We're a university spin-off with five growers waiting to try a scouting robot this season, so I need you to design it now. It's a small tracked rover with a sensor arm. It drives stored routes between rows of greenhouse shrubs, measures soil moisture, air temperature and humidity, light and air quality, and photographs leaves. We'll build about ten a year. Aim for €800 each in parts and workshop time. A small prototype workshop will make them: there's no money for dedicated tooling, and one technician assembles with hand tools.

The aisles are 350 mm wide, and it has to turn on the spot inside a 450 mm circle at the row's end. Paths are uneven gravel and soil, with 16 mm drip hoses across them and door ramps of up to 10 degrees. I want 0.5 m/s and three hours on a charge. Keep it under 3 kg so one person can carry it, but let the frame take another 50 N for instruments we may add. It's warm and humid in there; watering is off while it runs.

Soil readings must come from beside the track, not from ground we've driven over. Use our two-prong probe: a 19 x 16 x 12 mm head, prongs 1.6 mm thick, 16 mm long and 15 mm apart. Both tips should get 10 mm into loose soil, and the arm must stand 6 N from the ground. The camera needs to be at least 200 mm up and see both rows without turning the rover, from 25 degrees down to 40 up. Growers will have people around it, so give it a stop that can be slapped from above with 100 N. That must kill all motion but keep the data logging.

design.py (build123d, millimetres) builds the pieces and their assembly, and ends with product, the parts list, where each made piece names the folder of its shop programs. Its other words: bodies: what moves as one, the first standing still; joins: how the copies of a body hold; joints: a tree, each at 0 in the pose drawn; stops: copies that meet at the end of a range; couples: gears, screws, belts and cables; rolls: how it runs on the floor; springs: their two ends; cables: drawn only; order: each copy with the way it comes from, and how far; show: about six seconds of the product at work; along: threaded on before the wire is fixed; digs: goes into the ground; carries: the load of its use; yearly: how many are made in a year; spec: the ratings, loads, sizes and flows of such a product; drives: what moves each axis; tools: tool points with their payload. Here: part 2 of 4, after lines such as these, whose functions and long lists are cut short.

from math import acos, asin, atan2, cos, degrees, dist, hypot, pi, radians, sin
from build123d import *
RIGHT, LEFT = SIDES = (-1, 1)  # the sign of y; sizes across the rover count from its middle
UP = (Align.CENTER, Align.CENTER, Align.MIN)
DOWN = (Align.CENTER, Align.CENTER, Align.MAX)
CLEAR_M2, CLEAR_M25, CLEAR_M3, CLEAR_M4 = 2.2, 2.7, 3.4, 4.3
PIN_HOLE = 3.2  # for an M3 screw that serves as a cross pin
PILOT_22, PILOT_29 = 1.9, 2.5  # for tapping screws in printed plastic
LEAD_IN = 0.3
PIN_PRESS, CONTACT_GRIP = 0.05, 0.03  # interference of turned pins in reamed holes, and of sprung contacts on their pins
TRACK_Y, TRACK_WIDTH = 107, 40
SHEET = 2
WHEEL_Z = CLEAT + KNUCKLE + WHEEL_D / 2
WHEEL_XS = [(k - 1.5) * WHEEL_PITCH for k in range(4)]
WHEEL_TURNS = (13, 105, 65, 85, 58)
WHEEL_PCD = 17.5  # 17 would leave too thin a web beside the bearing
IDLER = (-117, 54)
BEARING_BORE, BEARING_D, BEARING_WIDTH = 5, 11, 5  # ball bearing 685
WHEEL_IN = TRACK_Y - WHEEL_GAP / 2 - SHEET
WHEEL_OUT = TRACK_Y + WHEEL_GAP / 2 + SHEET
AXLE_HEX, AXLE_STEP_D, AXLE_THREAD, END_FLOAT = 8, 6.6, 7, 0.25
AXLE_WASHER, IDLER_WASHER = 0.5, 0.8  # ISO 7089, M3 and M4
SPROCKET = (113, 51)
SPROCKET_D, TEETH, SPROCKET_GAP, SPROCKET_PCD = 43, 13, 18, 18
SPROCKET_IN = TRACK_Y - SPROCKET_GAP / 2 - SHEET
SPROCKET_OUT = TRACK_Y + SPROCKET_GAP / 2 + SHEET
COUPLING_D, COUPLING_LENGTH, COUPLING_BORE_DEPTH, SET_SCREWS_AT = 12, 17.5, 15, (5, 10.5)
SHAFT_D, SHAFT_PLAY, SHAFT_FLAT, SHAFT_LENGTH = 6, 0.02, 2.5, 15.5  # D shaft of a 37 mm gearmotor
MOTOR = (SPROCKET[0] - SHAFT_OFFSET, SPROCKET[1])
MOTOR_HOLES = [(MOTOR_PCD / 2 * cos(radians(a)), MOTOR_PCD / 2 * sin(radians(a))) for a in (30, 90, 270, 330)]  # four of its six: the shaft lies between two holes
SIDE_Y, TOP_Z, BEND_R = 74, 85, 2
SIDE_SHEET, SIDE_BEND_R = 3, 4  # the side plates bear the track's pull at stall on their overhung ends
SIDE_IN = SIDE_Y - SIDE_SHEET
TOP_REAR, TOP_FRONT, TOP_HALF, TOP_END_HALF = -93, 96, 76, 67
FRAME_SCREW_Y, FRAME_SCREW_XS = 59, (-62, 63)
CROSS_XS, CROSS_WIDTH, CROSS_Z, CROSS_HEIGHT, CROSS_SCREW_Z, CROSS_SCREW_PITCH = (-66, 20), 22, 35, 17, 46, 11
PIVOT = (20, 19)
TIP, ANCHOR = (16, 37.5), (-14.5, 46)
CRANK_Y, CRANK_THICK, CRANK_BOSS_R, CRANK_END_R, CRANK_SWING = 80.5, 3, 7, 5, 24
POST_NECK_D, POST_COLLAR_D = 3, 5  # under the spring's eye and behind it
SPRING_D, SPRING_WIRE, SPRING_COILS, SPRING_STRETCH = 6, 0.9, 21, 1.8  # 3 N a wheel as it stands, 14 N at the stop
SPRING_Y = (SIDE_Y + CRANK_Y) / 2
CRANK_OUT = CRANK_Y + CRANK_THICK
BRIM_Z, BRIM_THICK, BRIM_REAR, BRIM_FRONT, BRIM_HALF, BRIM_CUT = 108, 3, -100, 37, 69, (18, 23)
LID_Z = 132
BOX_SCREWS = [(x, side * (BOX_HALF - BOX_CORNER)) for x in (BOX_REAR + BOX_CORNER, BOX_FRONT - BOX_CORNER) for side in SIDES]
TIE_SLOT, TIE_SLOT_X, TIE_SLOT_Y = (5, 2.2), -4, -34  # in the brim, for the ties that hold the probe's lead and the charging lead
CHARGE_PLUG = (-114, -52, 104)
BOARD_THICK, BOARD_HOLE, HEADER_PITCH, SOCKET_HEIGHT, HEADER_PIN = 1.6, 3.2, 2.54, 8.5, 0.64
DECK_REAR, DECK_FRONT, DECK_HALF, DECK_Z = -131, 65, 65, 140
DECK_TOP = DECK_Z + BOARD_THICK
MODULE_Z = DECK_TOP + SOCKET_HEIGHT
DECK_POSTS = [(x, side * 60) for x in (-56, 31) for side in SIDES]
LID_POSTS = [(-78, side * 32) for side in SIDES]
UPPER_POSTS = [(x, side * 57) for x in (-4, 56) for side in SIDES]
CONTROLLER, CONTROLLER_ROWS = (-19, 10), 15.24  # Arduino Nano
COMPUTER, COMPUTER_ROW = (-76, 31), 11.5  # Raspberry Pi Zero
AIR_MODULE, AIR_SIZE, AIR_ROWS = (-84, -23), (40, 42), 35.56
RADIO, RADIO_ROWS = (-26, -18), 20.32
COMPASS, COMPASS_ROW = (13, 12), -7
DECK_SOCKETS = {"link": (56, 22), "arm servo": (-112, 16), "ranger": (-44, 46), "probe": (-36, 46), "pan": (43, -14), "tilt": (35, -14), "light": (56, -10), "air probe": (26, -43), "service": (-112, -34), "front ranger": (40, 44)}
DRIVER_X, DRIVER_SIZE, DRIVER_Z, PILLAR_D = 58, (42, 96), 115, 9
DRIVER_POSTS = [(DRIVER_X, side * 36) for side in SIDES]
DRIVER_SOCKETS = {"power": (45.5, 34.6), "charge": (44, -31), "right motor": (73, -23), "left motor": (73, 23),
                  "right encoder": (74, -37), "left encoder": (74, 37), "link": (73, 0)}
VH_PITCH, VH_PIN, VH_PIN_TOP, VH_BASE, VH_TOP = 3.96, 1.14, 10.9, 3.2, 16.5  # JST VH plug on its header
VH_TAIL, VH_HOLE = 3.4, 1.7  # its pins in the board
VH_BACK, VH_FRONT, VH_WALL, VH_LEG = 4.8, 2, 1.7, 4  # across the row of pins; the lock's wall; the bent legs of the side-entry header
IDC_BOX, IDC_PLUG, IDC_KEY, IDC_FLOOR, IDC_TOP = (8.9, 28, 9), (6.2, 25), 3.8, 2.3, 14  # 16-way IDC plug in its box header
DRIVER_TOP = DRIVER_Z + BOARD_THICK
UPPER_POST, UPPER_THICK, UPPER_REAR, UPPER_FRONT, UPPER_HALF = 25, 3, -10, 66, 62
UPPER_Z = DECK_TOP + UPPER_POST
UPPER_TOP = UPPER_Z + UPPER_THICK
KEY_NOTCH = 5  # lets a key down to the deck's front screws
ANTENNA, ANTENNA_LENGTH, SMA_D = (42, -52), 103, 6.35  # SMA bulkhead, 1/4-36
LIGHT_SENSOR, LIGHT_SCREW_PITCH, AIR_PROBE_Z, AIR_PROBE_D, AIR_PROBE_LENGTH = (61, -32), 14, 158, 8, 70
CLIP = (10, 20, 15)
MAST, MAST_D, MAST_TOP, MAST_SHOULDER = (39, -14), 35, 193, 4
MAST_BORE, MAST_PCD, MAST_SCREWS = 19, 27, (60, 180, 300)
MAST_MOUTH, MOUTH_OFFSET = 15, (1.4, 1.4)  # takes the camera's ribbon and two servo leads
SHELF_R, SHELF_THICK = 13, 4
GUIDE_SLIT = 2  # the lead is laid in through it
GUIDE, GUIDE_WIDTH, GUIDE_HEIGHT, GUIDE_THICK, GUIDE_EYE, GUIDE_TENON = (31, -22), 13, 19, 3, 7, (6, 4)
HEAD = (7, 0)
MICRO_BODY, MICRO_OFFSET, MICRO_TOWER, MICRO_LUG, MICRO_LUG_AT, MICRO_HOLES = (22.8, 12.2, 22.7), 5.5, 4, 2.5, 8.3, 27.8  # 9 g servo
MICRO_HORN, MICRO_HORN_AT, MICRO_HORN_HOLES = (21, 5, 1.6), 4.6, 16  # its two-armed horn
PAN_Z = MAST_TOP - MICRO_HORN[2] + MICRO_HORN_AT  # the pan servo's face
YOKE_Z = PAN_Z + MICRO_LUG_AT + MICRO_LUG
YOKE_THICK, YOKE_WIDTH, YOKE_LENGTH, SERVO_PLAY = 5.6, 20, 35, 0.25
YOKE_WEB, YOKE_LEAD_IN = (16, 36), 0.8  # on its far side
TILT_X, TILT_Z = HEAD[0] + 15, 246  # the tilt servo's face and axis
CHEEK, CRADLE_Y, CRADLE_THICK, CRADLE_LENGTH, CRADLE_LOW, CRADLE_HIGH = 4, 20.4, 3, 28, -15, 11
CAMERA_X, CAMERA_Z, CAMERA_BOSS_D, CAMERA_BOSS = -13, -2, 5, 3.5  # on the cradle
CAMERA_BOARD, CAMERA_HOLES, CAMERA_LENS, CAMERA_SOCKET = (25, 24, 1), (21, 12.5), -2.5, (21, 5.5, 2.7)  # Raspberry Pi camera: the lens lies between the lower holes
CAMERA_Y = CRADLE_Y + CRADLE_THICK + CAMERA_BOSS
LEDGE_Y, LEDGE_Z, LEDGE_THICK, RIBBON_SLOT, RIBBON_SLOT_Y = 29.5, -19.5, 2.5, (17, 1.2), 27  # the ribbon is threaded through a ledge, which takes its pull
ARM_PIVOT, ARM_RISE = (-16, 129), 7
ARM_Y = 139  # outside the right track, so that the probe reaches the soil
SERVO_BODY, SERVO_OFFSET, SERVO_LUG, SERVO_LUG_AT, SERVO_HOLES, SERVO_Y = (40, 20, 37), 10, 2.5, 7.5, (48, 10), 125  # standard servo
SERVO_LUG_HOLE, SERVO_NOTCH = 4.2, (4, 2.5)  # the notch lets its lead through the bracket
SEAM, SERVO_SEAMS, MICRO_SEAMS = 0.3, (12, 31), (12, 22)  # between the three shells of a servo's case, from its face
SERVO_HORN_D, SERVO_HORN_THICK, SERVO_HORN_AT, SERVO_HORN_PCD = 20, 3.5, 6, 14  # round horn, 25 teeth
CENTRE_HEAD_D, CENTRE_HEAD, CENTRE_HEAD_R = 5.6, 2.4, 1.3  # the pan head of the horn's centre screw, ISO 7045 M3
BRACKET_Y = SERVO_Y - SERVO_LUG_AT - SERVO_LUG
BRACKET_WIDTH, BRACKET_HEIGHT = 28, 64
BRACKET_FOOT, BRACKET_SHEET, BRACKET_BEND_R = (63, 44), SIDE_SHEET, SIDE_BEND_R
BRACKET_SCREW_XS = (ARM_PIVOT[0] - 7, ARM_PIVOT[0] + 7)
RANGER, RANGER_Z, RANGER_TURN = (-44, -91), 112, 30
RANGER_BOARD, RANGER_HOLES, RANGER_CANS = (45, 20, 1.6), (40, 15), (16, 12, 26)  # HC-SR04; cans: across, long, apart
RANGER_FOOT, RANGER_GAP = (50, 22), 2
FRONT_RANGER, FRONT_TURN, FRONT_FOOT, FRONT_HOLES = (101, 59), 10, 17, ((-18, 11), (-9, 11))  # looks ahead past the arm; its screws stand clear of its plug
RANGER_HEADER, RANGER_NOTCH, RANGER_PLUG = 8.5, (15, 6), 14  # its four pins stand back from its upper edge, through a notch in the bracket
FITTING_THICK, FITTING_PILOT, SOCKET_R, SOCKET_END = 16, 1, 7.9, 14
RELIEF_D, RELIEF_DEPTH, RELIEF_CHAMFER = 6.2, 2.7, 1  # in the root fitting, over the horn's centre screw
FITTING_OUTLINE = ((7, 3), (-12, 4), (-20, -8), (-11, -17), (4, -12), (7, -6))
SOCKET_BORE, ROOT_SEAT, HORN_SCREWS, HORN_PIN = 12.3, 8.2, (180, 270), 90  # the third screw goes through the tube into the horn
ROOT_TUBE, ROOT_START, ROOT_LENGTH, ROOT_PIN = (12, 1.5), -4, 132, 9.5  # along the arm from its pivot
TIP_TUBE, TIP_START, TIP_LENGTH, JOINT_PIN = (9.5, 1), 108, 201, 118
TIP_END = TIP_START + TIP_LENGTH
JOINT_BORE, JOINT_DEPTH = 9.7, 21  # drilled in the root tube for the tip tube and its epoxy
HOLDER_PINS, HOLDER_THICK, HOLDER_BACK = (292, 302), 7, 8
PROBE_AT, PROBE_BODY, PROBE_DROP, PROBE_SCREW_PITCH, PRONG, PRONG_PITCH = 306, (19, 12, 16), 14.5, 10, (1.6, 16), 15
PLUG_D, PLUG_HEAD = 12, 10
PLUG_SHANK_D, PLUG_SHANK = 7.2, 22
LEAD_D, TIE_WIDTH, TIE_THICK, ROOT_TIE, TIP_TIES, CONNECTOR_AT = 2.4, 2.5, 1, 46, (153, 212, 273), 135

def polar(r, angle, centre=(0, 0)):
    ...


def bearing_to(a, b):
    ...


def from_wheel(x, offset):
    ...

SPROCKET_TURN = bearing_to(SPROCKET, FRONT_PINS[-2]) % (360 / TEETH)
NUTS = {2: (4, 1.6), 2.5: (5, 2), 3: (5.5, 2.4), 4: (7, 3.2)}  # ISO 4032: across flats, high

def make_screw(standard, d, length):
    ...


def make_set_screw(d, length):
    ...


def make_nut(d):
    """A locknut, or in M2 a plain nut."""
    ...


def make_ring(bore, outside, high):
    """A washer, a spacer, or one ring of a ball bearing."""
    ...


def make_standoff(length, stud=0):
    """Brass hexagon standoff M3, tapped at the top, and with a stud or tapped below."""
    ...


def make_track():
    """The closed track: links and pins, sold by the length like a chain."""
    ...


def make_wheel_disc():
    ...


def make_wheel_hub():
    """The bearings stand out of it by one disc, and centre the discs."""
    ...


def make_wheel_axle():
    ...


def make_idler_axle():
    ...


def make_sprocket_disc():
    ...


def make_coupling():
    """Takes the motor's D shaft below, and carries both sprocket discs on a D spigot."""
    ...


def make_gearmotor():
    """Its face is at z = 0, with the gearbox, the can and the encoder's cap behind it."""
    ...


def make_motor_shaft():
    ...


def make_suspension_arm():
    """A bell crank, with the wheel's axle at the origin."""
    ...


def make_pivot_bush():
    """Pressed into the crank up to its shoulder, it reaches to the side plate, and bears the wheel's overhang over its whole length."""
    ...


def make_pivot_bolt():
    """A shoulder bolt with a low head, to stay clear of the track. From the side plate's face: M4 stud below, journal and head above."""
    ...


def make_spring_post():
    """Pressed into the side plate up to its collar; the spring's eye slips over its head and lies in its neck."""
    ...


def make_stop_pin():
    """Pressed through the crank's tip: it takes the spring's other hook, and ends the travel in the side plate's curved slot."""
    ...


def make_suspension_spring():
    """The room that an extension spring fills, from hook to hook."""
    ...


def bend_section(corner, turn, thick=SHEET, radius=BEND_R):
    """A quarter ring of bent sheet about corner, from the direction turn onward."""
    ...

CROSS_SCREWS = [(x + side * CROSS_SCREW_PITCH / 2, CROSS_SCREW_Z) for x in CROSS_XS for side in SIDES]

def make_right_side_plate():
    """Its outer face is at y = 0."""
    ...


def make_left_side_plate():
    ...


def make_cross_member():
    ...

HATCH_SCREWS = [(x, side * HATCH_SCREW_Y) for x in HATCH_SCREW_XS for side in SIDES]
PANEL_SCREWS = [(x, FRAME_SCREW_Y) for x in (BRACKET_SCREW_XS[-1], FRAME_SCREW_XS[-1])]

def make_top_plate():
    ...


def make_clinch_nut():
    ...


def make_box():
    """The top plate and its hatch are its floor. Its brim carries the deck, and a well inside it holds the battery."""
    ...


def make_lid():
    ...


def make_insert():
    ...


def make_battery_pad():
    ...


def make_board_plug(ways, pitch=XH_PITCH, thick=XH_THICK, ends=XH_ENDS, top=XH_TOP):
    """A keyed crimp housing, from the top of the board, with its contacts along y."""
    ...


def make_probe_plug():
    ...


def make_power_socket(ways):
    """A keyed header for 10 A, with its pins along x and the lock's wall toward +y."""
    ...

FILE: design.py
def make_power_plug(ways):
    """Its crimp housing, from the foot of the header; the latch reaches over the lock's wall."""
    with BuildPart() as plug:
        with Locations((0, VH_FRONT - 0.1, VH_TOP)):
            Box(ways * VH_PITCH, VH_BACK + VH_FRONT - 0.4, VH_TOP - VH_BASE, align=(Align.CENTER, Align.MAX, Align.MAX))
        with Locations((0, 0, VH_PIN_TOP + 1)):
            Box(VH_PITCH, VH_FRONT + VH_WALL + 0.2, 1.5, align=(Align.CENTER, Align.MIN, Align.MIN))
        with Locations((0, VH_FRONT + VH_WALL + 0.2, VH_TOP)):
            Box(VH_PITCH, 0.9, VH_TOP - 2 * VH_BASE, align=(Align.CENTER, Align.MIN, Align.MAX))
        with GridLocations(VH_PITCH, 0, ways, 1):
            Box(VH_PIN - CONTACT_GRIP, VH_PIN - CONTACT_GRIP, VH_PIN_TOP + 0.3, align=UP, mode=Mode.SUBTRACT)
    return plug.part


def make_link_socket():
    with BuildPart() as socket:
        Box(*IDC_BOX, align=UP)
        with Locations((0, 0, IDC_FLOOR)):
            Box(IDC_PLUG[0] + LEAD_IN, IDC_PLUG[1] + LEAD_IN, IDC_TOP, align=UP, mode=Mode.SUBTRACT)
            Box(IDC_BOX[0], IDC_KEY + LEAD_IN, IDC_TOP, align=(Align.MAX, Align.CENTER, Align.MIN), mode=Mode.SUBTRACT)
        with GridLocations(HEADER_PITCH, HEADER_PITCH, 2, 8):
            Box(HEADER_PIN, HEADER_PIN, IDC_BOX[2] - 0.7, align=UP)
    return socket.part


def make_link_plug():
    with BuildPart() as plug:
        with Locations((0, 0, IDC_FLOOR)):
            Box(*IDC_PLUG, IDC_TOP - IDC_FLOOR, align=UP)
            Box(IDC_PLUG[0] / 2 + 1, IDC_KEY, IDC_BOX[2] - IDC_FLOOR, align=(Align.MAX, Align.CENTER, Align.MIN))
        chamfer(plug.faces().sort_by(Axis.Z)[-1].edges(), 0.6)
        with GridLocations(HEADER_PITCH, HEADER_PITCH, 2, 8):
            Box(HEADER_PIN - CONTACT_GRIP, HEADER_PIN - CONTACT_GRIP, IDC_BOX[2], align=UP, mode=Mode.SUBTRACT)
    return plug.part


# ---------------------------------------------------------------- boards and modules

def make_deck_board():
    with BuildPart() as board:
        with BuildSketch():
            with Locations(((DECK_REAR + DECK_FRONT) / 2, 0)):
                Rectangle(DECK_FRONT - DECK_REAR, 2 * DECK_HALF)
        extrude(amount=BOARD_THICK)
        with Locations(*DECK_POSTS, *LID_POSTS, *UPPER_POSTS):
            Hole(BOARD_HOLE / 2)
    return board.part


def make_driver_board():
    with BuildPart() as board:
        with Locations((DRIVER_X, 0)):
            Box(*DRIVER_SIZE, BOARD_THICK, align=UP)
        with Locations(*DRIVER_POSTS):
            Hole(BOARD_HOLE / 2)
        with Locations(DRIVER_SOCKETS["power"]):
            with GridLocations(VH_PITCH, 0, 4, 1):
                Hole(VH_HOLE / 2)
        with Locations(DRIVER_SOCKETS["right motor"], DRIVER_SOCKETS["left motor"]):
            with GridLocations(0, VH_PITCH, 1, 2):
                Hole(VH_HOLE / 2)
    return board.part


def make_driver_pillar():
    with BuildPart() as pillar:
        Cylinder(PILLAR_D / 2, DRIVER_Z - TOP_Z, align=UP)
        chamfer(pillar.edges().filter_by(GeomType.CIRCLE), 0.5)
        Hole(CLEAR_M3 / 2)
    return pillar.part


def make_socket_strip(pins, rows=1, height=SOCKET_HEIGHT):
    with BuildPart() as strip:
        Box(pins * HEADER_PITCH, rows * HEADER_PITCH, height, align=UP)
        with Locations((0, 0, height)):
            with GridLocations(HEADER_PITCH, HEADER_PITCH, pins, rows):
                Box(HEADER_PIN - CONTACT_GRIP, HEADER_PIN - CONTACT_GRIP, 6.5, align=DOWN, mode=Mode.SUBTRACT)
    return strip.part


def module(size, headers, pins, rows, chips, cans=(), corner=1, holes=()):
    """A plug-in module, from the top of its sockets. headers: the y of each; chips: x, y, length, width, height; cans: x, y, across, height."""
    top = HEADER_PITCH + BOARD_THICK
    with BuildPart() as part:
        with BuildSketch(Plane.XY.offset(HEADER_PITCH)):
            RectangleRounded(*size, corner)
            for place in holes:
                with Locations(place):
                    Circle(CLEAR_M25 / 2, mode=Mode.SUBTRACT)
        extrude(amount=BOARD_THICK)
        with Locations(*[(0, y, 0) for y in headers]):
            Box(pins * HEADER_PITCH, rows * HEADER_PITCH - 0.2, HEADER_PITCH, align=UP)
            with Locations((0, 0, top + 1)):
                with GridLocations(HEADER_PITCH, HEADER_PITCH, pins, rows):
                    Box(HEADER_PIN, HEADER_PIN, top + 7, align=DOWN)
        for x, y, *chip in chips:
            with Locations((x, y, top)):
                Box(*chip, align=UP)
        for x, y, across, high in cans:
            with Locations((x, y, top)):
                Cylinder(across / 2, high, align=UP)
            chamfer(part.edges(Select.LAST).filter_by(GeomType.CIRCLE).sort_by(Axis.Z)[-1], across / 8)
    return part.part


def make_controller():
    return module((43.2, 17.8), (-CONTROLLER_ROWS / 2, CONTROLLER_ROWS / 2), 15, 1, [(-18, 0, 9, 7.5, 4), (-4, 0, 7, 7, 1.2), (6, 0, 3.5, 6, 2), (19, 0, 4, 7, 2.5)])


def make_computer():
    chips = [(-4, -1, 15, 15, 1.4), (14, 0, 12, 12, 1.8), (-25, 2, 12, 11.5, 1.5), (-20, -11.5, 11, 7, 3.3), (9, -12.5, 7.5, 5, 2.6), (21.5, -12.5, 7.5, 5, 2.6), (30.5, 0, 4, 16, 1.2)]
    return module((65, 30), (COMPUTER_ROW,), 20, 2, chips, corner=3, holes=[(u * 29, v * 11.5) for u in SIDES for v in SIDES])


def make_air_module():
    return module(AIR_SIZE, (-AIR_ROWS / 2, AIR_ROWS / 2), 8, 1, [(4, -11, 6, 5, 2), (10, 6, 7, 7, 5), (-4, 9, 5, 4, 1.6), (-14, 11, 4, 4, 3)], [(-11, -8, 15, 9)])


def make_radio():
    return module((32, 24), (-RADIO_ROWS / 2, RADIO_ROWS / 2), 8, 1, [(-2, 0, 16, 14, 2.6)], [(12, 0, 3, 1.6)])


def make_compass():
    return module((36, 18), (-COMPASS_ROW,), 8, 1, [(-6, -2, 4, 4, 1), (3, -2, 3, 3, 1), (11, -3, 5, 3, 1.4), (-13, -3, 3, 2, 1.2)])


def make_humidity_sensor():
    with BuildPart() as sensor:
        Box(5.5, 12, 15.5, align=UP)
        with Locations(Plane.YZ.offset(2.75)):
            with Locations((0, 8)):
                with GridLocations(3.2, 3.2, 3, 4):
                    Box(2, 2, 1, align=DOWN, mode=Mode.SUBTRACT)
    return sensor.part


# ---------------------------------------------------------------- upper plate, mast and head

LIGHT_SCREWS = [(LIGHT_SENSOR[0], LIGHT_SENSOR[1] + side * LIGHT_SCREW_PITCH / 2) for side in SIDES]


def make_upper_plate():
    with BuildPart() as plate:
        with BuildSketch():
            with Locations(((UPPER_REAR + UPPER_FRONT) / 2, 0)):
                RectangleRounded(UPPER_FRONT - UPPER_REAR, 2 * UPPER_HALF, 3)
            with Locations(*[(DECK_POSTS[-1][0], side * UPPER_HALF) for side in SIDES]):
                SlotOverall(2 * KEY_NOTCH, KEY_NOTCH, rotation=90, mode=Mode.SUBTRACT)
        extrude(amount=UPPER_THICK)
        for places, d in ((UPPER_POSTS + [polar(MAST_PCD / 2, a, MAST) for a in MAST_SCREWS], CLEAR_M3), ([MAST], MAST_BORE - 2), ([ANTENNA], SMA_D + 0.15), (LIGHT_SCREWS, CLEAR_M25)):
            with Locations(*places):
                Hole(d / 2)
    return plate.part


def make_antenna_socket():
    with BuildPart() as socket:
        with BuildSketch():
            RegularPolygon(4, 6, major_radius=False)
        extrude(amount=-2)
        Cylinder(SMA_D / 2, 10, align=UP)
        Cylinder(2, 9, align=DOWN)
    return socket.part


def make_antenna():
    with BuildPart() as antenna:
        with BuildSketch(Plane.XZ):
            Polygon((SMA_D / 2, 0), (5, 0), (5, 18), (4.3, 19), (4.3, 21), (4.8, 22), (4.8, 30), (3.6, ANTENNA_LENGTH), (0, ANTENNA_LENGTH), (0, 5), (SMA_D / 2, 5), align=None)
        revolve(axis=Axis.Z)
        fillet(antenna.edges().sort_by(Axis.Z)[-1], 2.5)
    return antenna.part


def make_light_sensor():
    with BuildPart() as sensor:
        with BuildSketch():
            with Locations((7, 0)):
                RectangleRounded(20, 20, 1.5)
        extrude(amount=BOARD_THICK)
        with GridLocations(0, LIGHT_SCREW_PITCH, 1, 2):
            Hole(CLEAR_M2 / 2 + 0.1)
        with Locations((7.5, 0, BOARD_THICK)):
            Cylinder(4, 4, align=UP)
        fillet(sensor.edges().sort_by(Axis.Z)[-1], 3)
        with Locations((15, 0, BOARD_THICK)):
            Box(4, 11, 4, align=UP)
    return sensor.part


def make_probe_clip():
    """Hangs under the upper plate, on the light sensor's screws."""
    with BuildPart() as clip:
        Box(*CLIP, align=DOWN)
        chamfer(clip.edges().filter_by(Axis.X).group_by(Axis.Z)[0], 4)
        with Locations(Plane.YZ):
            with Locations((0, AIR_PROBE_Z - UPPER_Z)):
                Hole(AIR_PROBE_D / 2 + 0.1)
        with GridLocations(0, LIGHT_SCREW_PITCH, 1, 2):
            Hole(PILOT_22 / 2, 7)
    return clip.part


def make_air_probe():
    """A thermometer on a stalk, in a slotted guard."""
    with BuildPart() as probe:
        Cylinder(AIR_PROBE_D / 2, AIR_PROBE_LENGTH - 20, align=UP)
        with Locations((0, 0, AIR_PROBE_LENGTH)):
            Cylinder(6, 23, align=DOWN)
        fillet(probe.edges().sort_by(Axis.Z)[-1], 4.5)
        chamfer([e for e in probe.edges().filter_by(GeomType.CIRCLE) if e.radius == 6 and e.arc_center.Z < AIR_PROBE_LENGTH - 20], 1.5)
        with Locations((0, 0, AIR_PROBE_LENGTH - 12)):
            with PolarLocations(6, 4, start_angle=45):
                Box(3, 2, 12, mode=Mode.SUBTRACT)
    return probe.part


def make_mast():
    """A hollow column for the head's leads, with a shelf for the pan servo's horn."""
    height, head = MAST_TOP - UPPER_TOP, (HEAD[0] - MAST[0], HEAD[1] - MAST[1])
    with BuildPart() as mast:
        with BuildSketch(Plane.XZ):
            with BuildLine():
                Polyline((MAST_D / 2 - MAST_SHOULDER, height), (0, height), (0, 0), (MAST_D / 2, 0), (MAST_D / 2, height - 3 * MAST_SHOULDER))
                TangentArc((MAST_D / 2, height - 3 * MAST_SHOULDER), (MAST_D / 2 - MAST_SHOULDER, height), tangent=(0, 1))
            make_face()
        revolve(axis=Axis.Z)
        with BuildSketch(Plane.XY.offset(height)):
            SlotCenterPoint((head[0] / 2, head[1] / 2), head, 2 * SHELF_R)
        extrude(amount=-SHELF_THICK)
        with BuildSketch(Plane.XZ):
            Polygon((0, 0), (MAST_BORE / 2, 0), (MAST_BORE / 2, height - 12), (MAST_BORE / 2 - 6, height - 6), (0, height - 6), align=None)
        revolve(axis=Axis.Z, mode=Mode.SUBTRACT)
        with Locations((*MOUTH_OFFSET, height)):
            CounterSinkHole(MAST_MOUTH / 2, MAST_MOUTH / 2 + 0.8, 13, 90)
        with Locations(*[polar(MAST_PCD / 2, a) for a in MAST_SCREWS]):
            Cylinder(PILOT_29 / 2, 8, align=UP, mode=Mode.SUBTRACT)
        with Locations((*head, height)):
            add(horn_pocket(), rotation=(0, 0, 90), mode=Mode.SUBTRACT)
        with Locations((GUIDE[0] - MAST[0], GUIDE[1] - MAST[1], height)):
            Box(GUIDE_TENON[0] + 0.2, GUIDE_THICK + 0.2, GUIDE_TENON[1] + 0.2, align=DOWN, mode=Mode.SUBTRACT)
    return mast.part


def horn_pocket():
    """The seat of a 9 g servo's horn, below z = 0, with holes for its two screws and for its centre screw."""
    with BuildPart() as pocket:
        with BuildSketch():
            SlotOverall(MICRO_HORN[0] + 2 * SERVO_PLAY, MICRO_HORN[1] + 2 * SERVO_PLAY)
            Circle(3.5 + SERVO_PLAY)
        extrude(amount=-MICRO_HORN[2])
        Cylinder(2.25, SHELF_THICK, align=DOWN)
        with GridLocations(MICRO_HORN_HOLES, 0, 2, 1):
            Cylinder(CLEAR_M2 / 2 + 0.1, SHELF_THICK, align=DOWN)
    return pocket.part


def make_cable_guide():
    with BuildPart() as guide:
        with BuildSketch():
            eye = (0, GUIDE_HEIGHT - GUIDE_EYE / 2 - 2)
            Polygon((-GUIDE_WIDTH / 2, 0), (GUIDE_WIDTH / 2, 0), (GUIDE_EYE / 2 + 2, eye[1]), (-GUIDE_EYE / 2 - 2, eye[1]), align=None)
            Rectangle(*GUIDE_TENON, align=(Align.CENTER, Align.MAX))
            with Locations(eye):
                Circle(GUIDE_EYE / 2 + 2)
                Circle(GUIDE_EYE / 2, mode=Mode.SUBTRACT)
                Rectangle(GUIDE_EYE, GUIDE_SLIT, rotation=45, align=(Align.MIN, Align.CENTER), mode=Mode.SUBTRACT)
        extrude(amount=GUIDE_THICK)
    return guide.part


def case_seams(body, offset, depths):
    """The grooves between the shells of a servo's case."""
    with BuildPart() as seams:
        with Locations(*[(-offset, 0, -depth) for depth in depths]):
            Box(body[0] + 1, body[1] + 1, SEAM)
        with BuildSketch(*[Plane.XY.offset(-depth) for depth in depths]):
            with Locations((-offset, 0)):
                RectangleRounded(body[0] - 2 * SEAM, body[1] - 2 * SEAM, body[1] / 15)
        extrude(amount=SEAM, both=True, mode=Mode.SUBTRACT)
    return seams.part


def make_micro_servo():
    """The case, from the face where its output comes out."""
    with BuildPart() as case:
        with Locations((-MICRO_OFFSET, 0, -MICRO_TOWER)):
            Box(*MICRO_BODY, align=DOWN)
        fillet(case.edges().filter_by(Axis.Z), 0.8)
        add(case_seams(MICRO_BODY, MICRO_OFFSET, MICRO_SEAMS), mode=Mode.SUBTRACT)
        with Locations((-MICRO_OFFSET, 0, -MICRO_LUG_AT)):
            Box(MICRO_HOLES + 4.6, MICRO_BODY[1] - 0.4, MICRO_LUG, align=DOWN)
            with GridLocations(MICRO_HOLES, 0, 2, 1):
                Hole(CLEAR_M2 / 2 + 0.05)
        Cylinder(5.8, MICRO_TOWER, align=DOWN)
        with Locations((-6, 0, 0)):
            Cylinder(2.7, MICRO_TOWER, align=DOWN)
        Hole(2.42, 4)
    return case.part


def make_micro_horn():
    """With its two outer holes opened for M2."""
    with BuildPart() as horn:
        with Locations((0, 0, MICRO_HORN_AT)):
            Cylinder(2.4, MICRO_HORN_AT + 3.9, align=DOWN)
            Cylinder(3.5, MICRO_HORN_AT - 0.2, align=DOWN)
        with BuildSketch(Plane.XY.offset(MICRO_HORN_AT)):
            SlotOverall(*MICRO_HORN[:2])
            with GridLocations(MICRO_HORN_HOLES, 0, 2, 1):
                Circle(CLEAR_M2 / 2, mode=Mode.SUBTRACT)
        extrude(amount=-MICRO_HORN[2])
    return horn.part


def servo_fork():
    """The seat of a 9 g servo's case, open toward -y: the servo slides in sideways, so that its lead passes through nothing."""
    half, back, mouth = MICRO_BODY[0] / 2 + SERVO_PLAY, MICRO_BODY[1] / 2 + SERVO_PLAY, -YOKE_WIDTH / 2
    with BuildSketch() as fork:
        Polygon((half, back), (-half, back), (-half, mouth + YOKE_LEAD_IN), (-half - YOKE_LEAD_IN, mouth), (half + YOKE_LEAD_IN, mouth), (half, mouth + YOKE_LEAD_IN), align=None)
    return fork.sketch


def make_yoke():
    """Sits on the pan servo's lugs, and holds the tilt servo in its wall. A web on its closed side stiffens it."""
    face, middle = TILT_X - HEAD[0] - MICRO_LUG_AT - MICRO_LUG, TILT_Z - YOKE_Z - MICRO_OFFSET
    pan, tilt = Plane.XY.shift_origin((-MICRO_OFFSET, 0, 0)), Plane(origin=(face, 0, middle), x_dir=(0, 0, 1), z_dir=(-1, 0, 0))
    with BuildPart() as yoke:
        with BuildSketch(pan) as plate:
            Rectangle(YOKE_LENGTH, YOKE_WIDTH)
            fillet(plate.vertices().group_by(Axis.Y)[0], 4)
        extrude(amount=YOKE_THICK)
        with BuildSketch(Plane.YZ.offset(face)) as wall:
            Rectangle(YOKE_WIDTH, middle + YOKE_LENGTH / 2, align=(Align.CENTER, Align.MIN))
            fillet(wall.vertices().group_by(Axis.Y)[-1].sort_by(Axis.X)[0], 4)
        extrude(amount=-YOKE_THICK)
        with BuildSketch(Plane.XZ.offset(-YOKE_WIDTH / 2)):
            with Locations((face - YOKE_THICK, YOKE_THICK)):
                Polygon((-YOKE_WEB[0], 0), (0, 0), (0, YOKE_WEB[1]), align=None)
        extrude(amount=(YOKE_WIDTH - MICRO_BODY[1]) / 2 - SERVO_PLAY)
        for seat, depth in ((pan, MICRO_TOWER + MICRO_BODY[2] - MICRO_LUG_AT - MICRO_LUG + SERVO_PLAY), (tilt, YOKE_THICK)):
            with BuildSketch(seat):
                add(servo_fork())
            extrude(amount=depth, mode=Mode.SUBTRACT)
            with Locations(seat):
                with GridLocations(MICRO_HOLES, 0, 2, 1):
                    Cylinder(PILOT_22 / 2, YOKE_THICK, align=UP, mode=Mode.SUBTRACT)
    return yoke.part


CAMERA_EYES = [(side * CAMERA_HOLES[0] / 2, CAMERA_LENS + rise) for side in SIDES for rise in (0, CAMERA_HOLES[1])]
CAMERA_SCREWS = [(CAMERA_X + u, CAMERA_Z + v) for u, v in CAMERA_EYES]


def make_cradle():
    """Its origin is on the tilt axis, at the inner face of the cheek. Four bosses keep the camera's socket off its plate."""
    front = CRADLE_Y + CRADLE_THICK
    with BuildPart() as cradle:
        with BuildSketch(Plane.YZ) as cheek:
            Polygon((-13, -6), (CRADLE_Y, CRADLE_LOW), (CRADLE_Y, CRADLE_HIGH), (-13, 6), align=None)
            fillet(cheek.vertices().group_by(Axis.X)[0], 4)
        extrude(amount=CHEEK)
        with BuildSketch(Plane.YZ.offset(CHEEK)):
            Polygon((CRADLE_Y, CRADLE_HIGH), (CRADLE_Y, CRADLE_LOW), (front, LEDGE_Z), (LEDGE_Y, LEDGE_Z), (LEDGE_Y, LEDGE_Z + LEDGE_THICK), (front, LEDGE_Z + LEDGE_THICK), (front, CRADLE_HIGH), align=None)
        extrude(amount=-CHEEK - CRADLE_LENGTH)
        fillet(cradle.edges().filter_by(Axis.Y).group_by(Axis.X)[0].sort_by(Axis.Z)[-1], 3)
        with Locations((CAMERA_X, RIBBON_SLOT_Y, LEDGE_Z)):
            Box(*RIBBON_SLOT, LEDGE_THICK, align=UP, mode=Mode.SUBTRACT)
        with Locations(Plane.XZ.offset(-CAMERA_Y)):
            with Locations(*CAMERA_SCREWS):
                Cylinder(CAMERA_BOSS_D / 2, CAMERA_BOSS, align=UP)
                Cylinder(PILOT_22 / 2, CAMERA_BOSS + CRADLE_THICK, align=UP, mode=Mode.SUBTRACT)
        with Locations(Plane(origin=(0, 0, 0), x_dir=(0, 1, 0), z_dir=(-1, 0, 0))):
            add(horn_pocket(), mode=Mode.SUBTRACT)
    return cradle.part


def make_camera():
    """From the back of its board, with y up. The ribbon's socket lies along the lower edge of that back."""
    with BuildPart() as camera:
        with BuildSketch():
            RectangleRounded(*CAMERA_BOARD[:2], 2)
        extrude(amount=CAMERA_BOARD[2])
        with Locations(*CAMERA_EYES):
            Hole(CLEAR_M2 / 2 + 0.05)
        with Locations((0, -CAMERA_BOARD[1] / 2, 0)):
            Box(*CAMERA_SOCKET, align=(Align.CENTER, Align.MIN, Align.MAX))
        with Locations((0, CAMERA_LENS, 0)):
            Box(8.5, 8.5, 5, align=UP)
            Cylinder(3.8, 7, align=UP)
        with Locations((0, CAMERA_LENS, 7)):
            Hole(2, 0.8)
    return camera.part


# ---------------------------------------------------------------- arm

def make_arm_servo():
    """The case, from the face where its output comes out."""
    with BuildPart() as case:
        with Locations((-SERVO_OFFSET, 0, 0)):
            Box(*SERVO_BODY, align=DOWN)
        fillet(case.edges().filter_by(Axis.Z), 1.5)
        chamfer(case.faces().sort_by(Axis.Z)[-1].edges(), 1)
        add(case_seams(SERVO_BODY, SERVO_OFFSET, SERVO_SEAMS), mode=Mode.SUBTRACT)
        with Locations((-SERVO_OFFSET, 0, -SERVO_LUG_AT)):
            Box(SERVO_HOLES[0] + 6, SERVO_BODY[1] - 3.2, SERVO_LUG, align=DOWN)
            with GridLocations(*SERVO_HOLES, 2, 2):
                Hole(SERVO_LUG_HOLE / 2)
        Cylinder(6.5, 1.5, align=UP)
        with Locations((0, 0, 1.5)):
            Hole(3.02, 8)
    return case.part


def make_arm_horn():
    with BuildPart() as horn:
        with Locations((0, 0, SERVO_HORN_AT)):
            Cylinder(3, SERVO_HORN_AT + 6.4, align=DOWN)
            Cylinder(4.5, SERVO_HORN_AT - 1.7, align=DOWN)
            Cylinder(SERVO_HORN_D / 2, SERVO_HORN_THICK, align=DOWN)
            Cylinder(CENTRE_HEAD_D / 2, CENTRE_HEAD, align=UP)
        fillet(horn.faces().sort_by(Axis.Z)[-1].edges(), CENTRE_HEAD_R)
        with PolarLocations(SERVO_HORN_PCD / 2, 4):
            Hole(1.5)
    return horn.part


def servo_bracket_face():
    """The upright of the servo bracket, in x and z from the top plate, from the end of its bend."""
    tangent, window = BRACKET_BEND_R + BRACKET_SHEET, (SERVO_BODY[1] + 0.6, SERVO_BODY[0] + 0.6)
    with BuildSketch() as face:
        with Locations((0, tangent)):
            Rectangle(BRACKET_WIDTH, BRACKET_HEIGHT - tangent, align=(Align.CENTER, Align.MIN))
        fillet(face.vertices().group_by(Axis.Y)[-1], 3)
        with Locations((0, ARM_PIVOT[1] - SERVO_OFFSET - TOP_Z)):
            RectangleRounded(*window, 1, mode=Mode.SUBTRACT)
            with Locations((0, window[1] / 2)):
                RectangleRounded(SERVO_NOTCH[0], 2 * SERVO_NOTCH[1], 1, mode=Mode.SUBTRACT)
            with GridLocations(*SERVO_HOLES[::-1], 2, 2):
                Circle(CLEAR_M3 / 2, mode=Mode.SUBTRACT)
    return face.sketch


def servo_bracket_foot():
    """It widens toward the top plate's edge, where it is bent most."""
    half = ((BRACKET_WIDTH / 2, BRACKET_BEND_R + BRACKET_SHEET), (BRACKET_WIDTH / 2, BRACKET_BEND_R + 4 * BRACKET_SHEET), (BRACKET_FOOT[1] / 2, BRACKET_Y - TOP_HALF), (BRACKET_FOOT[1] / 2, BRACKET_FOOT[0]))
    with BuildSketch() as foot:
        Polygon(*half, *[(-x, y) for x, y in reversed(half)], align=None)
        fillet(foot.vertices().group_by(Axis.Y)[-1], 3)
        with Locations(*[(x - ARM_PIVOT[0], BRACKET_Y - FRAME_SCREW_Y) for x in BRACKET_SCREW_XS]):
            Circle(CLEAR_M3 / 2, mode=Mode.SUBTRACT)
    return foot.sketch


def angle_bracket(foot, face, middle, width, thick=SHEET, radius=BEND_R):
    """A foot on z = 0 toward +y and an upright on y = 0, joined by a bend of that width."""
    with BuildPart() as bracket:
        extrude(foot, amount=thick, dir=(0, 0, 1))
        extrude(Plane.XZ * face, amount=thick, dir=(0, 1, 0))
        with BuildSketch(Plane.YZ.offset(middle)):
            add(bend_section((radius + thick, radius + thick), 180, thick, radius))
        extrude(amount=width / 2, both=True)
    return bracket.part


def make_servo_bracket():
    return angle_bracket(servo_bracket_foot(), servo_bracket_face(), 0, BRACKET_WIDTH, BRACKET_SHEET, BRACKET_BEND_R)


RANGER_PLACE = Pos(*RANGER, TOP_Z + BRACKET_SHEET) * Rot(0, 0, RANGER_TURN - 90) * Pos(0, RANGER_GAP)
RANGER_RISE = RANGER_Z - TOP_Z - BRACKET_SHEET
RANGER_SCREWS = [(side * RANGER_HOLES[0] / 2, side * RANGER_HOLES[1] / 2) for side in SIDES]
FRONT_PLACE = Pos(*FRONT_RANGER, TOP_Z) * Rot(0, 0, 90 - FRONT_TURN)
FRONT_SCREWS = [(spot.X, spot.Y) for spot in [(FRONT_PLACE * Pos(*hole)).position for hole in FRONT_HOLES]]


def ranger_bracket_face():
    with BuildSketch() as face:
        with Locations((0, RANGER_RISE)):
            RectangleRounded(RANGER_BOARD[0] + 1, RANGER_BOARD[1] + 1, 2)
        with Locations((0, BEND_R + SHEET)):
            Rectangle(RANGER_FOOT[1], RANGER_RISE - BEND_R - SHEET, align=(Align.MAX, Align.MIN))
        with Locations((0, RANGER_RISE)):
            with Locations((0, RANGER_BOARD[1] / 2)):
                RectangleRounded(RANGER_NOTCH[0], 2 * RANGER_NOTCH[1], 2, mode=Mode.SUBTRACT)
            with Locations(*RANGER_SCREWS):
                Circle(CLEAR_M2 / 2, mode=Mode.SUBTRACT)
    return face.sketch


def ranger_bracket_foot():
    with BuildSketch() as foot:
        with Locations((0, BEND_R + SHEET)):
            Rectangle(RANGER_FOOT[1], RANGER_FOOT[0] - BEND_R - SHEET, align=(Align.MAX, Align.MIN))
        fillet(foot.vertices().group_by(Axis.Y)[-1], 4)
        with Locations(*[(RANGER_PLACE.inverse() * Pos(x, -FRAME_SCREW_Y, TOP_Z + BRACKET_SHEET)).position for x in BRACKET_SCREW_XS]):
            Circle(CLEAR_M3 / 2, mode=Mode.SUBTRACT)
    return foot.sketch


def make_ranger_bracket():
    return angle_bracket(ranger_bracket_foot(), ranger_bracket_face(), -RANGER_FOOT[1] / 2, RANGER_FOOT[1])


def front_bracket_foot():
    with BuildSketch() as foot:
        with Locations((0, BEND_R + SHEET)):
            Rectangle(RANGER_FOOT[1], FRONT_FOOT - BEND_R - SHEET, align=(Align.MAX, Align.MIN))
        fillet(foot.vertices().group_by(Axis.Y)[-1], 4)
        with Locations(*FRONT_HOLES):
            Circle(CLEAR_M3 / 2, mode=Mode.SUBTRACT)
    return foot.sketch


def make_front_bracket():
    """The ranger bracket's upright on a shorter foot."""
    return angle_bracket(front_bracket_foot(), ranger_bracket_face(), -RANGER_FOOT[1] / 2, RANGER_FOOT[1])


def make_ranger():
    """The ultrasonic ranger, from the back of its board."""
    across, long, apart = RANGER_CANS
    with BuildPart() as ranger:
        Box(*RANGER_BOARD, align=UP)
        with GridLocations(*RANGER_HOLES, 2, 2):
            Hole(CLEAR_M2 / 2)
        with Locations((0, 0, RANGER_BOARD[2])):
            with GridLocations(apart, 0, 2, 1):
                Cylinder(across / 2, long, align=UP)
                with Locations((0, 0, long)):
                    Hole(across / 2 - 1.2, 3)
            with Locations((0, -7.5, 0)):
                Box(10, 3.5, 3.5, align=UP)
        with GridLocations(21, 0, 2, 1):
            Box(5, 9, 1.6, align=DOWN)
        with Locations((0, RANGER_HEADER, 0)):
            Box(4 * HEADER_PITCH, HEADER_PITCH, HEADER_PITCH, align=DOWN)
            with GridLocations(HEADER_PITCH, 0, 4, 1):
                Box(HEADER_PIN, HEADER_PIN, SOCKET_HEIGHT, align=DOWN)
    return ranger.part


def make_root_fitting():
    """Its origin is on the pivot, on the face that the horn bears on; z points outward."""
    tube = ARM_Y - SERVO_Y - SERVO_HORN_AT
    mouth = Plane(origin=(SOCKET_END, ARM_RISE, tube), x_dir=(0, 1, 0), z_dir=(1, 0, 0))
    across = Plane(origin=(ROOT_PIN, ARM_RISE, tube), x_dir=(0, 0, 1), z_dir=(0, 1, 0))
    with BuildPart() as fitting:
        with BuildSketch(Plane.XY.offset(-FITTING_PILOT)) as outline:
            Polygon(*FITTING_OUTLINE, align=None)
            fillet(outline.vertices(), 3)
        extrude(amount=FITTING_THICK + FITTING_PILOT)
        chamfer(fitting.faces().sort_by(Axis.Z)[-1].edges(), 1)
        with Locations(mouth):
            Cylinder(SOCKET_R, SOCKET_END - ROOT_START + 2, align=DOWN)
        with Locations((ROOT_START - 2, 0, tube)):
            Box(FITTING_OUTLINE[0][0] - ROOT_START, ARM_RISE, 2 * SOCKET_R, align=(Align.MIN, Align.MIN, Align.CENTER))
        with Locations(across):
            Cylinder(3.5, 2 * ROOT_SEAT)
        with Locations(polar(SERVO_HORN_PCD / 2, HORN_PIN)):
            Cylinder(4, FITTING_THICK, align=UP)
            Hole(CLEAR_M3 / 2)
        Cylinder(SERVO_HORN_D / 2 + 0.15, FITTING_PILOT, align=DOWN, mode=Mode.SUBTRACT)
        Cylinder(RELIEF_D / 2, RELIEF_DEPTH, align=UP, mode=Mode.SUBTRACT)
        chamfer(fitting.edges(Select.LAST).filter_by(GeomType.CIRCLE).sort_by(Axis.Z)[-1], RELIEF_CHAMFER)
        with Locations(*[(*polar(SERVO_HORN_PCD / 2, a), FITTING_THICK) for a in HORN_SCREWS]):
            CounterBoreHole(CLEAR_M3 / 2, 3, 3)
        with Locations(mouth):
            CounterSinkHole(SOCKET_BORE / 2, SOCKET_BORE / 2 + LEAD_IN, SOCKET_END - ROOT_START, 90)
        with Locations(across):
            Hole(CLEAR_M25 / 2)
        with Locations(across.offset(-ROOT_SEAT)):
            Cylinder(3.4, SOCKET_END, align=DOWN, mode=Mode.SUBTRACT)
    return fitting.part


def make_root_tube():
    """Along x from its inner end."""
    with BuildPart() as tube:
        with BuildSketch(Plane.YZ):
            Circle(ROOT_TUBE[0] / 2)
            Circle(ROOT_TUBE[0] / 2 - ROOT_TUBE[1], mode=Mode.SUBTRACT)
        extrude(amount=ROOT_LENGTH)
        with Locations(Plane.YZ.offset(ROOT_LENGTH)):
            Hole(JOINT_BORE / 2, JOINT_DEPTH)
        with Locations((ROOT_PIN - ROOT_START, 0), (JOINT_PIN - ROOT_START, 0)):
            Hole(CLEAR_M25 / 2)
        with Locations(Plane.XZ.shift_origin((-ROOT_START, 0, 0))):
            Hole(PIN_HOLE / 2)
    return tube.part


def make_tip_tube():
    with BuildPart() as tube:
        with BuildSketch(Plane.YZ):
            Circle(TIP_TUBE[0] / 2)
            Circle(TIP_TUBE[0] / 2 - TIP_TUBE[1], mode=Mode.SUBTRACT)
        extrude(amount=TIP_LENGTH)
        with Locations((JOINT_PIN - TIP_START, 0)):
            Hole(CLEAR_M25 / 2)
        with Locations(*[Plane.XZ.shift_origin((x - TIP_START, 0, 0)) for x in HOLDER_PINS]):
            Hole(CLEAR_M25 / 2)
    return tube.part

def make_tip_holder():
    """Its origin is on its back, level with the tube and over the probe; z points outward."""
    rear, front, low = HOLDER_PINS[0] - PROBE_AT - 4, PROBE_BODY[0] / 2 - 1, -PROBE_DROP - 6
    with BuildPart() as holder:
        with BuildSketch() as outline:
            Polygon((rear, 5.5), (rear, -10), (-front, low), (front, low), (front, 5.5), align=None)
            fillet(outline.vertices(), 2)
            with Locations((rear + 3, -12)):
                Circle(5)
            with Locations((front - 6, 8)):
                Circle(6)
            with Locations((front - 6, 9.5)):
                Circle(LEAD_D / 2 + 0.5, mode=Mode.SUBTRACT)
        extrude(amount=HOLDER_THICK)
        with Locations((0, 0, HOLDER_BACK)):
            Cylinder(TIP_TUBE[0] / 2, 60, rotation=(0, 90, 0), mode=Mode.SUBTRACT)
        with Locations((TIP_END - PROBE_AT - 0.3, 0, HOLDER_BACK)):
            Cylinder(PLUG_D / 2 + 0.2, PLUG_HEAD, rotation=(0, 90, 0), align=UP, mode=Mode.SUBTRACT)
        with Locations(*[(x - PROBE_AT, 0) for x in HOLDER_PINS], *[(side * PROBE_SCREW_PITCH / 2, -PROBE_DROP) for side in SIDES]):
            Hole(CLEAR_M25 / 2)
    return holder.part


def make_probe_body():
    """The soil probe's potted head, from the middle of its back; y is up."""
    with BuildPart() as body:
        Box(PROBE_BODY[0], PROBE_BODY[2], PROBE_BODY[1], align=UP)
        fillet(body.edges().filter_by(Axis.Y).group_by(Axis.Z)[-1], 3)
        with GridLocations(PROBE_SCREW_PITCH, 0, 2, 1):
            Cylinder(1.25, 6, align=UP, mode=Mode.SUBTRACT)
        with Locations(Plane.XZ.shift_origin((0, 0, PROBE_BODY[1] / 2)).offset(PROBE_BODY[2] / 2)):
            with GridLocations(PRONG_PITCH, 0, 2, 1):
                Hole(PRONG[0] / 2, 5)
    return body.part


def make_prong():
    with BuildPart() as prong:
        with BuildSketch(Plane.XZ):
            Polygon((0, -5), (PRONG[0] / 2, -5), (PRONG[0] / 2, PRONG[1] - 4), (0.2, PRONG[1]), (0, PRONG[1]), align=None)
        revolve(axis=Axis.Z)
    return prong.part


def make_end_plug():
    """Closes the tip tube, and backs its wall under the holder's screws."""
    with BuildPart() as plug:
        Cylinder(PLUG_D / 2, PLUG_HEAD, align=UP)
        Cylinder(PLUG_SHANK_D / 2, PLUG_SHANK, align=DOWN)
        rims = plug.edges().filter_by(GeomType.CIRCLE).sort_by(Axis.Z)
        chamfer([rims[0], rims[-1]], 1)
        with Locations(*[Plane.YZ.shift_origin((0, 0, x - TIP_END)) for x in HOLDER_PINS]):
            Hole(CLEAR_M25 / 2)
    return plug.part


def make_tie(tube_d, tail):
    """A cable tie round a tube or bar and the lead on top of it, with its head below."""
    r, lead = tube_d / 2, (0, (tube_d + LEAD_D) / 2)
    with BuildPart() as tie:
        with BuildSketch():
            lean = degrees(asin((r - LEAD_D / 2) / lead[1]))
            for grow, mode in ((TIE_THICK, Mode.ADD), (0, Mode.SUBTRACT)):
                Circle(r + grow, mode=mode)
                with Locations(lead):
                    Circle(LEAD_D / 2 + grow, mode=mode)
                Polygon(polar(r + grow, lean), polar(LEAD_D / 2 + grow, lean, lead), polar(LEAD_D / 2 + grow, 180 - lean, lead), polar(r + grow, 180 - lean), align=None, mode=mode)
        extrude(amount=TIE_WIDTH / 2, both=True)
        with Locations((0, -r - 0.3, 0)):
            Box(4, 3.5, 4, align=(Align.CENTER, Align.MAX, Align.CENTER))
            Box(TIE_THICK, 3.5 + tail, TIE_WIDTH, align=(Align.CENTER, Align.MAX, Align.CENTER))
    return tie.part


# ---------------------------------------------------------------- places

FLIP = Rot(180, 0, 0)


def outward(side, y, place, turn=0):
    """At (x, z) = place and y from the middle, with z pointing out of that side; turn is as seen from the right."""
    return Plane(origin=(place[0], side * y, place[1]), x_dir=(cos(radians(turn)), 0, sin(radians(turn))), z_dir=(0, side, 0)).location


def inward(side, y, place, turn=0):
    return outward(side, y, place, turn) * FLIP


def forward(x, y, z):
    """With z toward the probe, and y up."""
    return Plane(origin=(x, y, z), x_dir=(0, 1, 0), z_dir=(1, 0, 0)).location


def three(pcd):
    return [Pos(*polar(pcd / 2, a)) for a in (0, 120, 240)]


def spring_place(side, x):
    way = bearing_to(ANCHOR, TIP)
    start = polar(-(POST_NECK_D + SPRING_WIRE) / 2, way, from_wheel(x, ANCHOR))
    return Plane(origin=(start[0], side * SPRING_Y, start[1]), x_dir=(0, 1, 0), z_dir=(cos(radians(way)), 0, sin(radians(way)))).location


def on_arm(along, rise=0):
    return ARM_PIVOT[0] + along, ARM_PIVOT[1] + ARM_RISE + rise


def round_tube(along):
    return forward(on_arm(along)[0], -ARM_Y, TUBE_Z)


TUBE_Z = on_arm(0)[1]
STATIONS = [(side, x) for side in SIDES for x in WHEEL_XS]
WHEELS = [(side, place, turn) for side in SIDES for place, turn in zip([(x, WHEEL_Z) for x in WHEEL_XS] + [IDLER], WHEEL_TURNS)]
FRAME_SCREWS = [(x, -FRAME_SCREW_Y) for x in FRAME_SCREW_XS] + [(x, FRAME_SCREW_Y) for x in (FRAME_SCREW_XS[0], BRACKET_SCREW_XS[0])]
BRACKET_SCREWS = [(x, -FRAME_SCREW_Y) for x in BRACKET_SCREW_XS]
SERVO_SCREWS = [(ARM_PIVOT[0] + u * SERVO_HOLES[1] / 2, ARM_PIVOT[1] - SERVO_OFFSET + v * SERVO_HOLES[0] / 2) for u in SIDES for v in SIDES]
RANGER_BACKS = [place * outward(RIGHT, RANGER_GAP, (0, RANGER_RISE)) for place in (RANGER_PLACE, FRONT_PLACE)]
PAN_FACE = Pos(*HEAD, PAN_Z) * FLIP
TILT_FACE = Plane(origin=(TILT_X, HEAD[1], TILT_Z), x_dir=(0, 0, 1), z_dir=(1, 0, 0)).location
HORN_FACES = [face * Rot(0, 0, 90) for face in (PAN_FACE, TILT_FACE)]
CRADLE_AT = Pos(TILT_X + MICRO_HORN_AT - MICRO_HORN[2], HEAD[1], TILT_Z)
CAMERA_BACK = CRADLE_AT * outward(LEFT, CAMERA_Y, (CAMERA_X, CAMERA_Z), 180)
HORN_FACE = outward(RIGHT, SERVO_Y + SERVO_HORN_AT, ARM_PIVOT)
HOLDER_Y = ARM_Y - HOLDER_BACK
PROBE_BACK = outward(RIGHT, HOLDER_Y + HOLDER_THICK, on_arm(PROBE_AT, -PROBE_DROP))
COMPUTER_AT, COMPASS_AT = Pos(*COMPUTER, MODULE_Z) * Rot(0, 0, 90), Pos(*COMPASS, MODULE_Z) * Rot(0, 0, 90)
PLUG_AT = Plane(origin=CHARGE_PLUG, x_dir=(-1, 0, 1), z_dir=(-1, -1, -1)).location * Pos(0, 0, VH_TOP) * FLIP
POWER_AT = outward(LEFT, DRIVER_SOCKETS["power"][1] + VH_LEG, (DRIVER_SOCKETS["power"][0], DRIVER_TOP + VH_BACK), 180)
MOTOR_SOCKETS = [Pos(*DRIVER_SOCKETS[f"{hand} motor"], DRIVER_TOP) * Rot(0, 0, 90) for hand in ("right", "left")]
RANGER_PLUGS = RANGER_PLUG_AT, FRONT_PLUG_AT = [back * Pos(0, RANGER_HEADER, -HEADER_PITCH - RANGER_PLUG) for back in RANGER_BACKS]
LINK_ENDS = [Pos(*DRIVER_SOCKETS["link"], DRIVER_TOP), Pos(*DECK_SOCKETS["link"], DECK_TOP)]
BRIM_BAR, BRIM_BAR_D = (TIE_SLOT_X, BRIM_THICK / 2 - BRIM_HALF, BRIM_Z - BRIM_THICK / 2), hypot(BRIM_THICK, BRIM_THICK)  # between the brim's edge and its slot
REAR_BAR = (BRIM_REAR + BRIM_THICK / 2, TIE_SLOT_Y, BRIM_BAR[2])
SINK = Pos(0, 0, -SOCKET_HEIGHT)
SHORT_STRIPS = [*[Pos(AIR_MODULE[0], AIR_MODULE[1] + side * AIR_ROWS / 2, DECK_TOP) for side in SIDES],
                *[Pos(RADIO[0], RADIO[1] + side * RADIO_ROWS / 2, DECK_TOP) for side in SIDES], COMPASS_AT * SINK * Pos(0, -COMPASS_ROW)]

if __name__ == "__main__":
    button = {size: make_screw("ISO7380", *size) for size in ((2.5, 12), (2.5, 16), (2.5, 20), (3, 6), (3, 8), (3, 10), (3, 12), (3, 16), (3, 20), (4, 8))}
    cap = {size: make_screw("ISO4762", *size) for size in ((2, 6), (2, 8), (3, 6), (3, 16), (3, 40), (3, 50))}
    tapping = {size: make_screw("TAPPING", *size) for size in ((2.2, 6.5), (2.2, 9.5), (2.9, 9.5))}
    nut = {d: make_nut(d) for d in NUTS}
    set_screw, clinch_nut, insert = make_set_screw(3, 4), make_clinch_nut(), make_insert()
    washer, idler_washer, wide_washer, ranger_spacer = make_ring(3.2, 7, AXLE_WASHER), make_ring(4.3, 9, IDLER_WASHER), make_ring(4.3, 12, 1), make_ring(CLEAR_M2, 4, RANGER_GAP)
    inner_ring, outer_ring = make_ring(BEARING_BORE, 6.9, BEARING_WIDTH), make_ring(7.3, BEARING_D, BEARING_WIDTH)
    track, disc, hub, wheel_axle, idler_axle = make_track(), make_wheel_disc(), make_wheel_hub(), make_wheel_axle(), make_idler_axle()
    crank, bush, post, stop_pin, spring = make_suspension_arm(), make_pivot_bush(), make_spring_post(), make_stop_pin(), make_suspension_spring()
    motor, shaft, coupling, sprocket, spacer = make_gearmotor(), make_motor_shaft(), make_coupling(), make_sprocket_disc(), make_standoff(SPROCKET_GAP)
    cross_member, pad, pillar, prong = make_cross_member(), make_battery_pad(), make_driver_pillar(), make_prong()
    deck_post, lid_post, upper_post = make_standoff(DECK_Z - BRIM_Z, 6), make_standoff(DECK_Z - LID_Z, 6), make_standoff(UPPER_POST, 6)
    long_strip, short_strip = make_socket_strip(15), make_socket_strip(8)
    micro_servo, micro_horn, tip_tie = make_micro_servo(), make_micro_horn(), make_tie(TIP_TUBE[0], 1)
    ranger, ranger_plug = make_ranger(), make_socket_strip(4, height=RANGER_PLUG)
    pivot_bolt, relief_tie, motor_socket, motor_plug = make_pivot_bolt(), make_tie(BRIM_BAR_D, 1), make_power_socket(2), make_power_plug(2)
    short_plug, long_plug, probe_plug, link_socket, link_plug = make_board_plug(3), make_board_plug(4), make_probe_plug(), make_link_socket(), make_link_plug()

    assembly = Compound(children=[
        Pos(0, 0, TOP_Z) * make_top_plate(),  # Top plate-1
        Pos(0, -SIDE_Y, 0) * make_right_side_plate(),  # Right side plate-1
        Pos(0, SIDE_Y, 0) * make_left_side_plate(),  # Left side plate-1
        *[Pos(x, 0, CROSS_Z) * cross_member for x in CROSS_XS],  # Cross member
        *[outward(side, SIDE_Y, place) * button[3, 10] for side in SIDES for place in CROSS_SCREWS],  # Cross screw
        *[inward(side, SIDE_IN - SHEET, place, 30) * nut[3] for side in SIDES for place in CROSS_SCREWS],  # Cross nut
        *[Pos(*place, TOP_Z) * button[3, 10] for place in FRAME_SCREWS],  # Frame screw
        *[Pos(*place, TOP_Z + SHEET) * button[3, 10] for place in FRONT_SCREWS],  # Frame screw
        *[Pos(*place, TOP_Z - SHEET - SIDE_SHEET) * FLIP * nut[3] for place in FRAME_SCREWS + PANEL_SCREWS + BRACKET_SCREWS],  # Frame nut
        *[Pos(*place, TOP_Z - SHEET) * FLIP * nut[3] for place in FRONT_SCREWS],  # Frame nut
        *[Pos(*place, TOP_Z - SHEET) * FLIP * clinch_nut for place in BOX_SCREWS],  # Clinch nut
        *[Pos(*place, TOP_Z) * clinch_nut for place in HATCH_SCREWS],  # Clinch nut

        *[Pos(0, side * TRACK_Y, 0) * track for side in SIDES],  # Track
        *[outward(side, y, place, turn) * disc for side, place, turn in WHEELS for y in (WHEEL_IN, WHEEL_OUT - SHEET)],  # Wheel disc
        *[outward(side, WHEEL_IN + SHEET, place, turn) * hub for side, place, turn in WHEELS],  # Wheel hub
        *[face * hole * button[3, 6] for side, place, turn in WHEELS for face in (inward(side, WHEEL_IN, place, turn), outward(side, WHEEL_OUT, place, turn)) for hole in three(WHEEL_PCD)],  # Wheel screw
        *[outward(side, y, place) * inner_ring for side, place, _ in WHEELS for y in (WHEEL_IN, WHEEL_OUT - BEARING_WIDTH)],  # Bearing inner ring
        *[outward(side, y, place) * outer_ring for side, place, _ in WHEELS for y in (WHEEL_IN, WHEEL_OUT - BEARING_WIDTH)],  # Bearing outer ring
        *[outward(side, CRANK_OUT, (x, WHEEL_Z)) * wheel_axle for side, x in STATIONS],  # Wheel axle
        *[outward(side, SIDE_Y, IDLER) * idler_axle for side in SIDES],  # Idler axle
        *[outward(side, WHEEL_OUT + END_FLOAT, place) * washer for side, place, _ in WHEELS],  # Axle washer
        *[outward(side, WHEEL_OUT + END_FLOAT + AXLE_WASHER, place) * cap[3, 6] for side, place, _ in WHEELS],  # Axle screw
        *[inward(side, SIDE_IN, IDLER) * idler_washer for side in SIDES],  # Idler washer
        *[inward(side, SIDE_IN - IDLER_WASHER if place == IDLER else CRANK_Y, place) * nut[4] for side, place, _ in WHEELS],  # Axle nut

        *[outward(RIGHT, CRANK_Y if side == RIGHT else -CRANK_OUT, (x, WHEEL_Z)) * crank for side, x in STATIONS],  # Suspension arm
        *[outward(side, CRANK_Y, from_wheel(x, PIVOT)) * bush for side, x in STATIONS],  # Pivot bush
        *[outward(side, SIDE_Y, from_wheel(x, PIVOT)) * pivot_bolt for side, x in STATIONS],  # Pivot bolt
        *[inward(side, SIDE_IN, from_wheel(x, PIVOT)) * nut[4] for side, x in STATIONS],  # Pivot nut
        *[outward(side, SIDE_Y, from_wheel(x, ANCHOR)) * post for side, x in STATIONS],  # Spring post
        *[outward(side, CRANK_OUT, from_wheel(x, TIP)) * stop_pin for side, x in STATIONS],  # Stop pin
        *[spring_place(side, x) * spring for side, x in STATIONS],  # Suspension spring

        *[outward(side, SIDE_IN, MOTOR) * motor for side in SIDES],  # Gearmotor
        *[outward(side, SIDE_IN, SPROCKET, SPROCKET_TURN) * shaft for side in SIDES],  # Motor shaft
        *[outward(side, SIDE_Y, (MOTOR[0] + u, MOTOR[1] + v)) * button[3, 6] for side in SIDES for u, v in MOTOR_HOLES],  # Motor screw
        *[outward(side, SPROCKET_IN, SPROCKET, SPROCKET_TURN) * coupling for side in SIDES],  # Coupling
        *[outward(side, SPROCKET_IN - COUPLING_LENGTH + y, SPROCKET, SPROCKET_TURN) * Pos(SHAFT_FLAT + 4, 0, 0) * Rot(0, 90, 0) * set_screw for side in SIDES for y in SET_SCREWS_AT],  # Set screw
        *[outward(side, y, SPROCKET, SPROCKET_TURN) * sprocket for side in SIDES for y in (SPROCKET_IN, SPROCKET_OUT - SHEET)],  # Sprocket disc
        *[outward(side, SPROCKET_IN + SHEET, SPROCKET, SPROCKET_TURN) * Rot(0, 0, a) * Pos(SPROCKET_PCD / 2, 0) * Rot(0, 0, 30) * spacer for side in SIDES for a in (0, 120, 240)],  # Sprocket spacer
        *[face * hole * button[3, 6] for side in SIDES for face in (inward(side, SPROCKET_IN, SPROCKET, SPROCKET_TURN), outward(side, SPROCKET_OUT, SPROCKET, SPROCKET_TURN)) for hole in three(SPROCKET_PCD)],  # Sprocket screw
        *[outward(side, SPROCKET_OUT, SPROCKET) * wide_washer for side in SIDES],  # Sprocket washer
        *[outward(side, SPROCKET_OUT + 1, SPROCKET) * button[4, 8] for side in SIDES],  # Sprocket bolt

        Pos(0, 0, TOP_Z) * make_box(),  # Box-1
        Pos(0, 0, BRIM_Z) * make_lid(),  # Lid-1
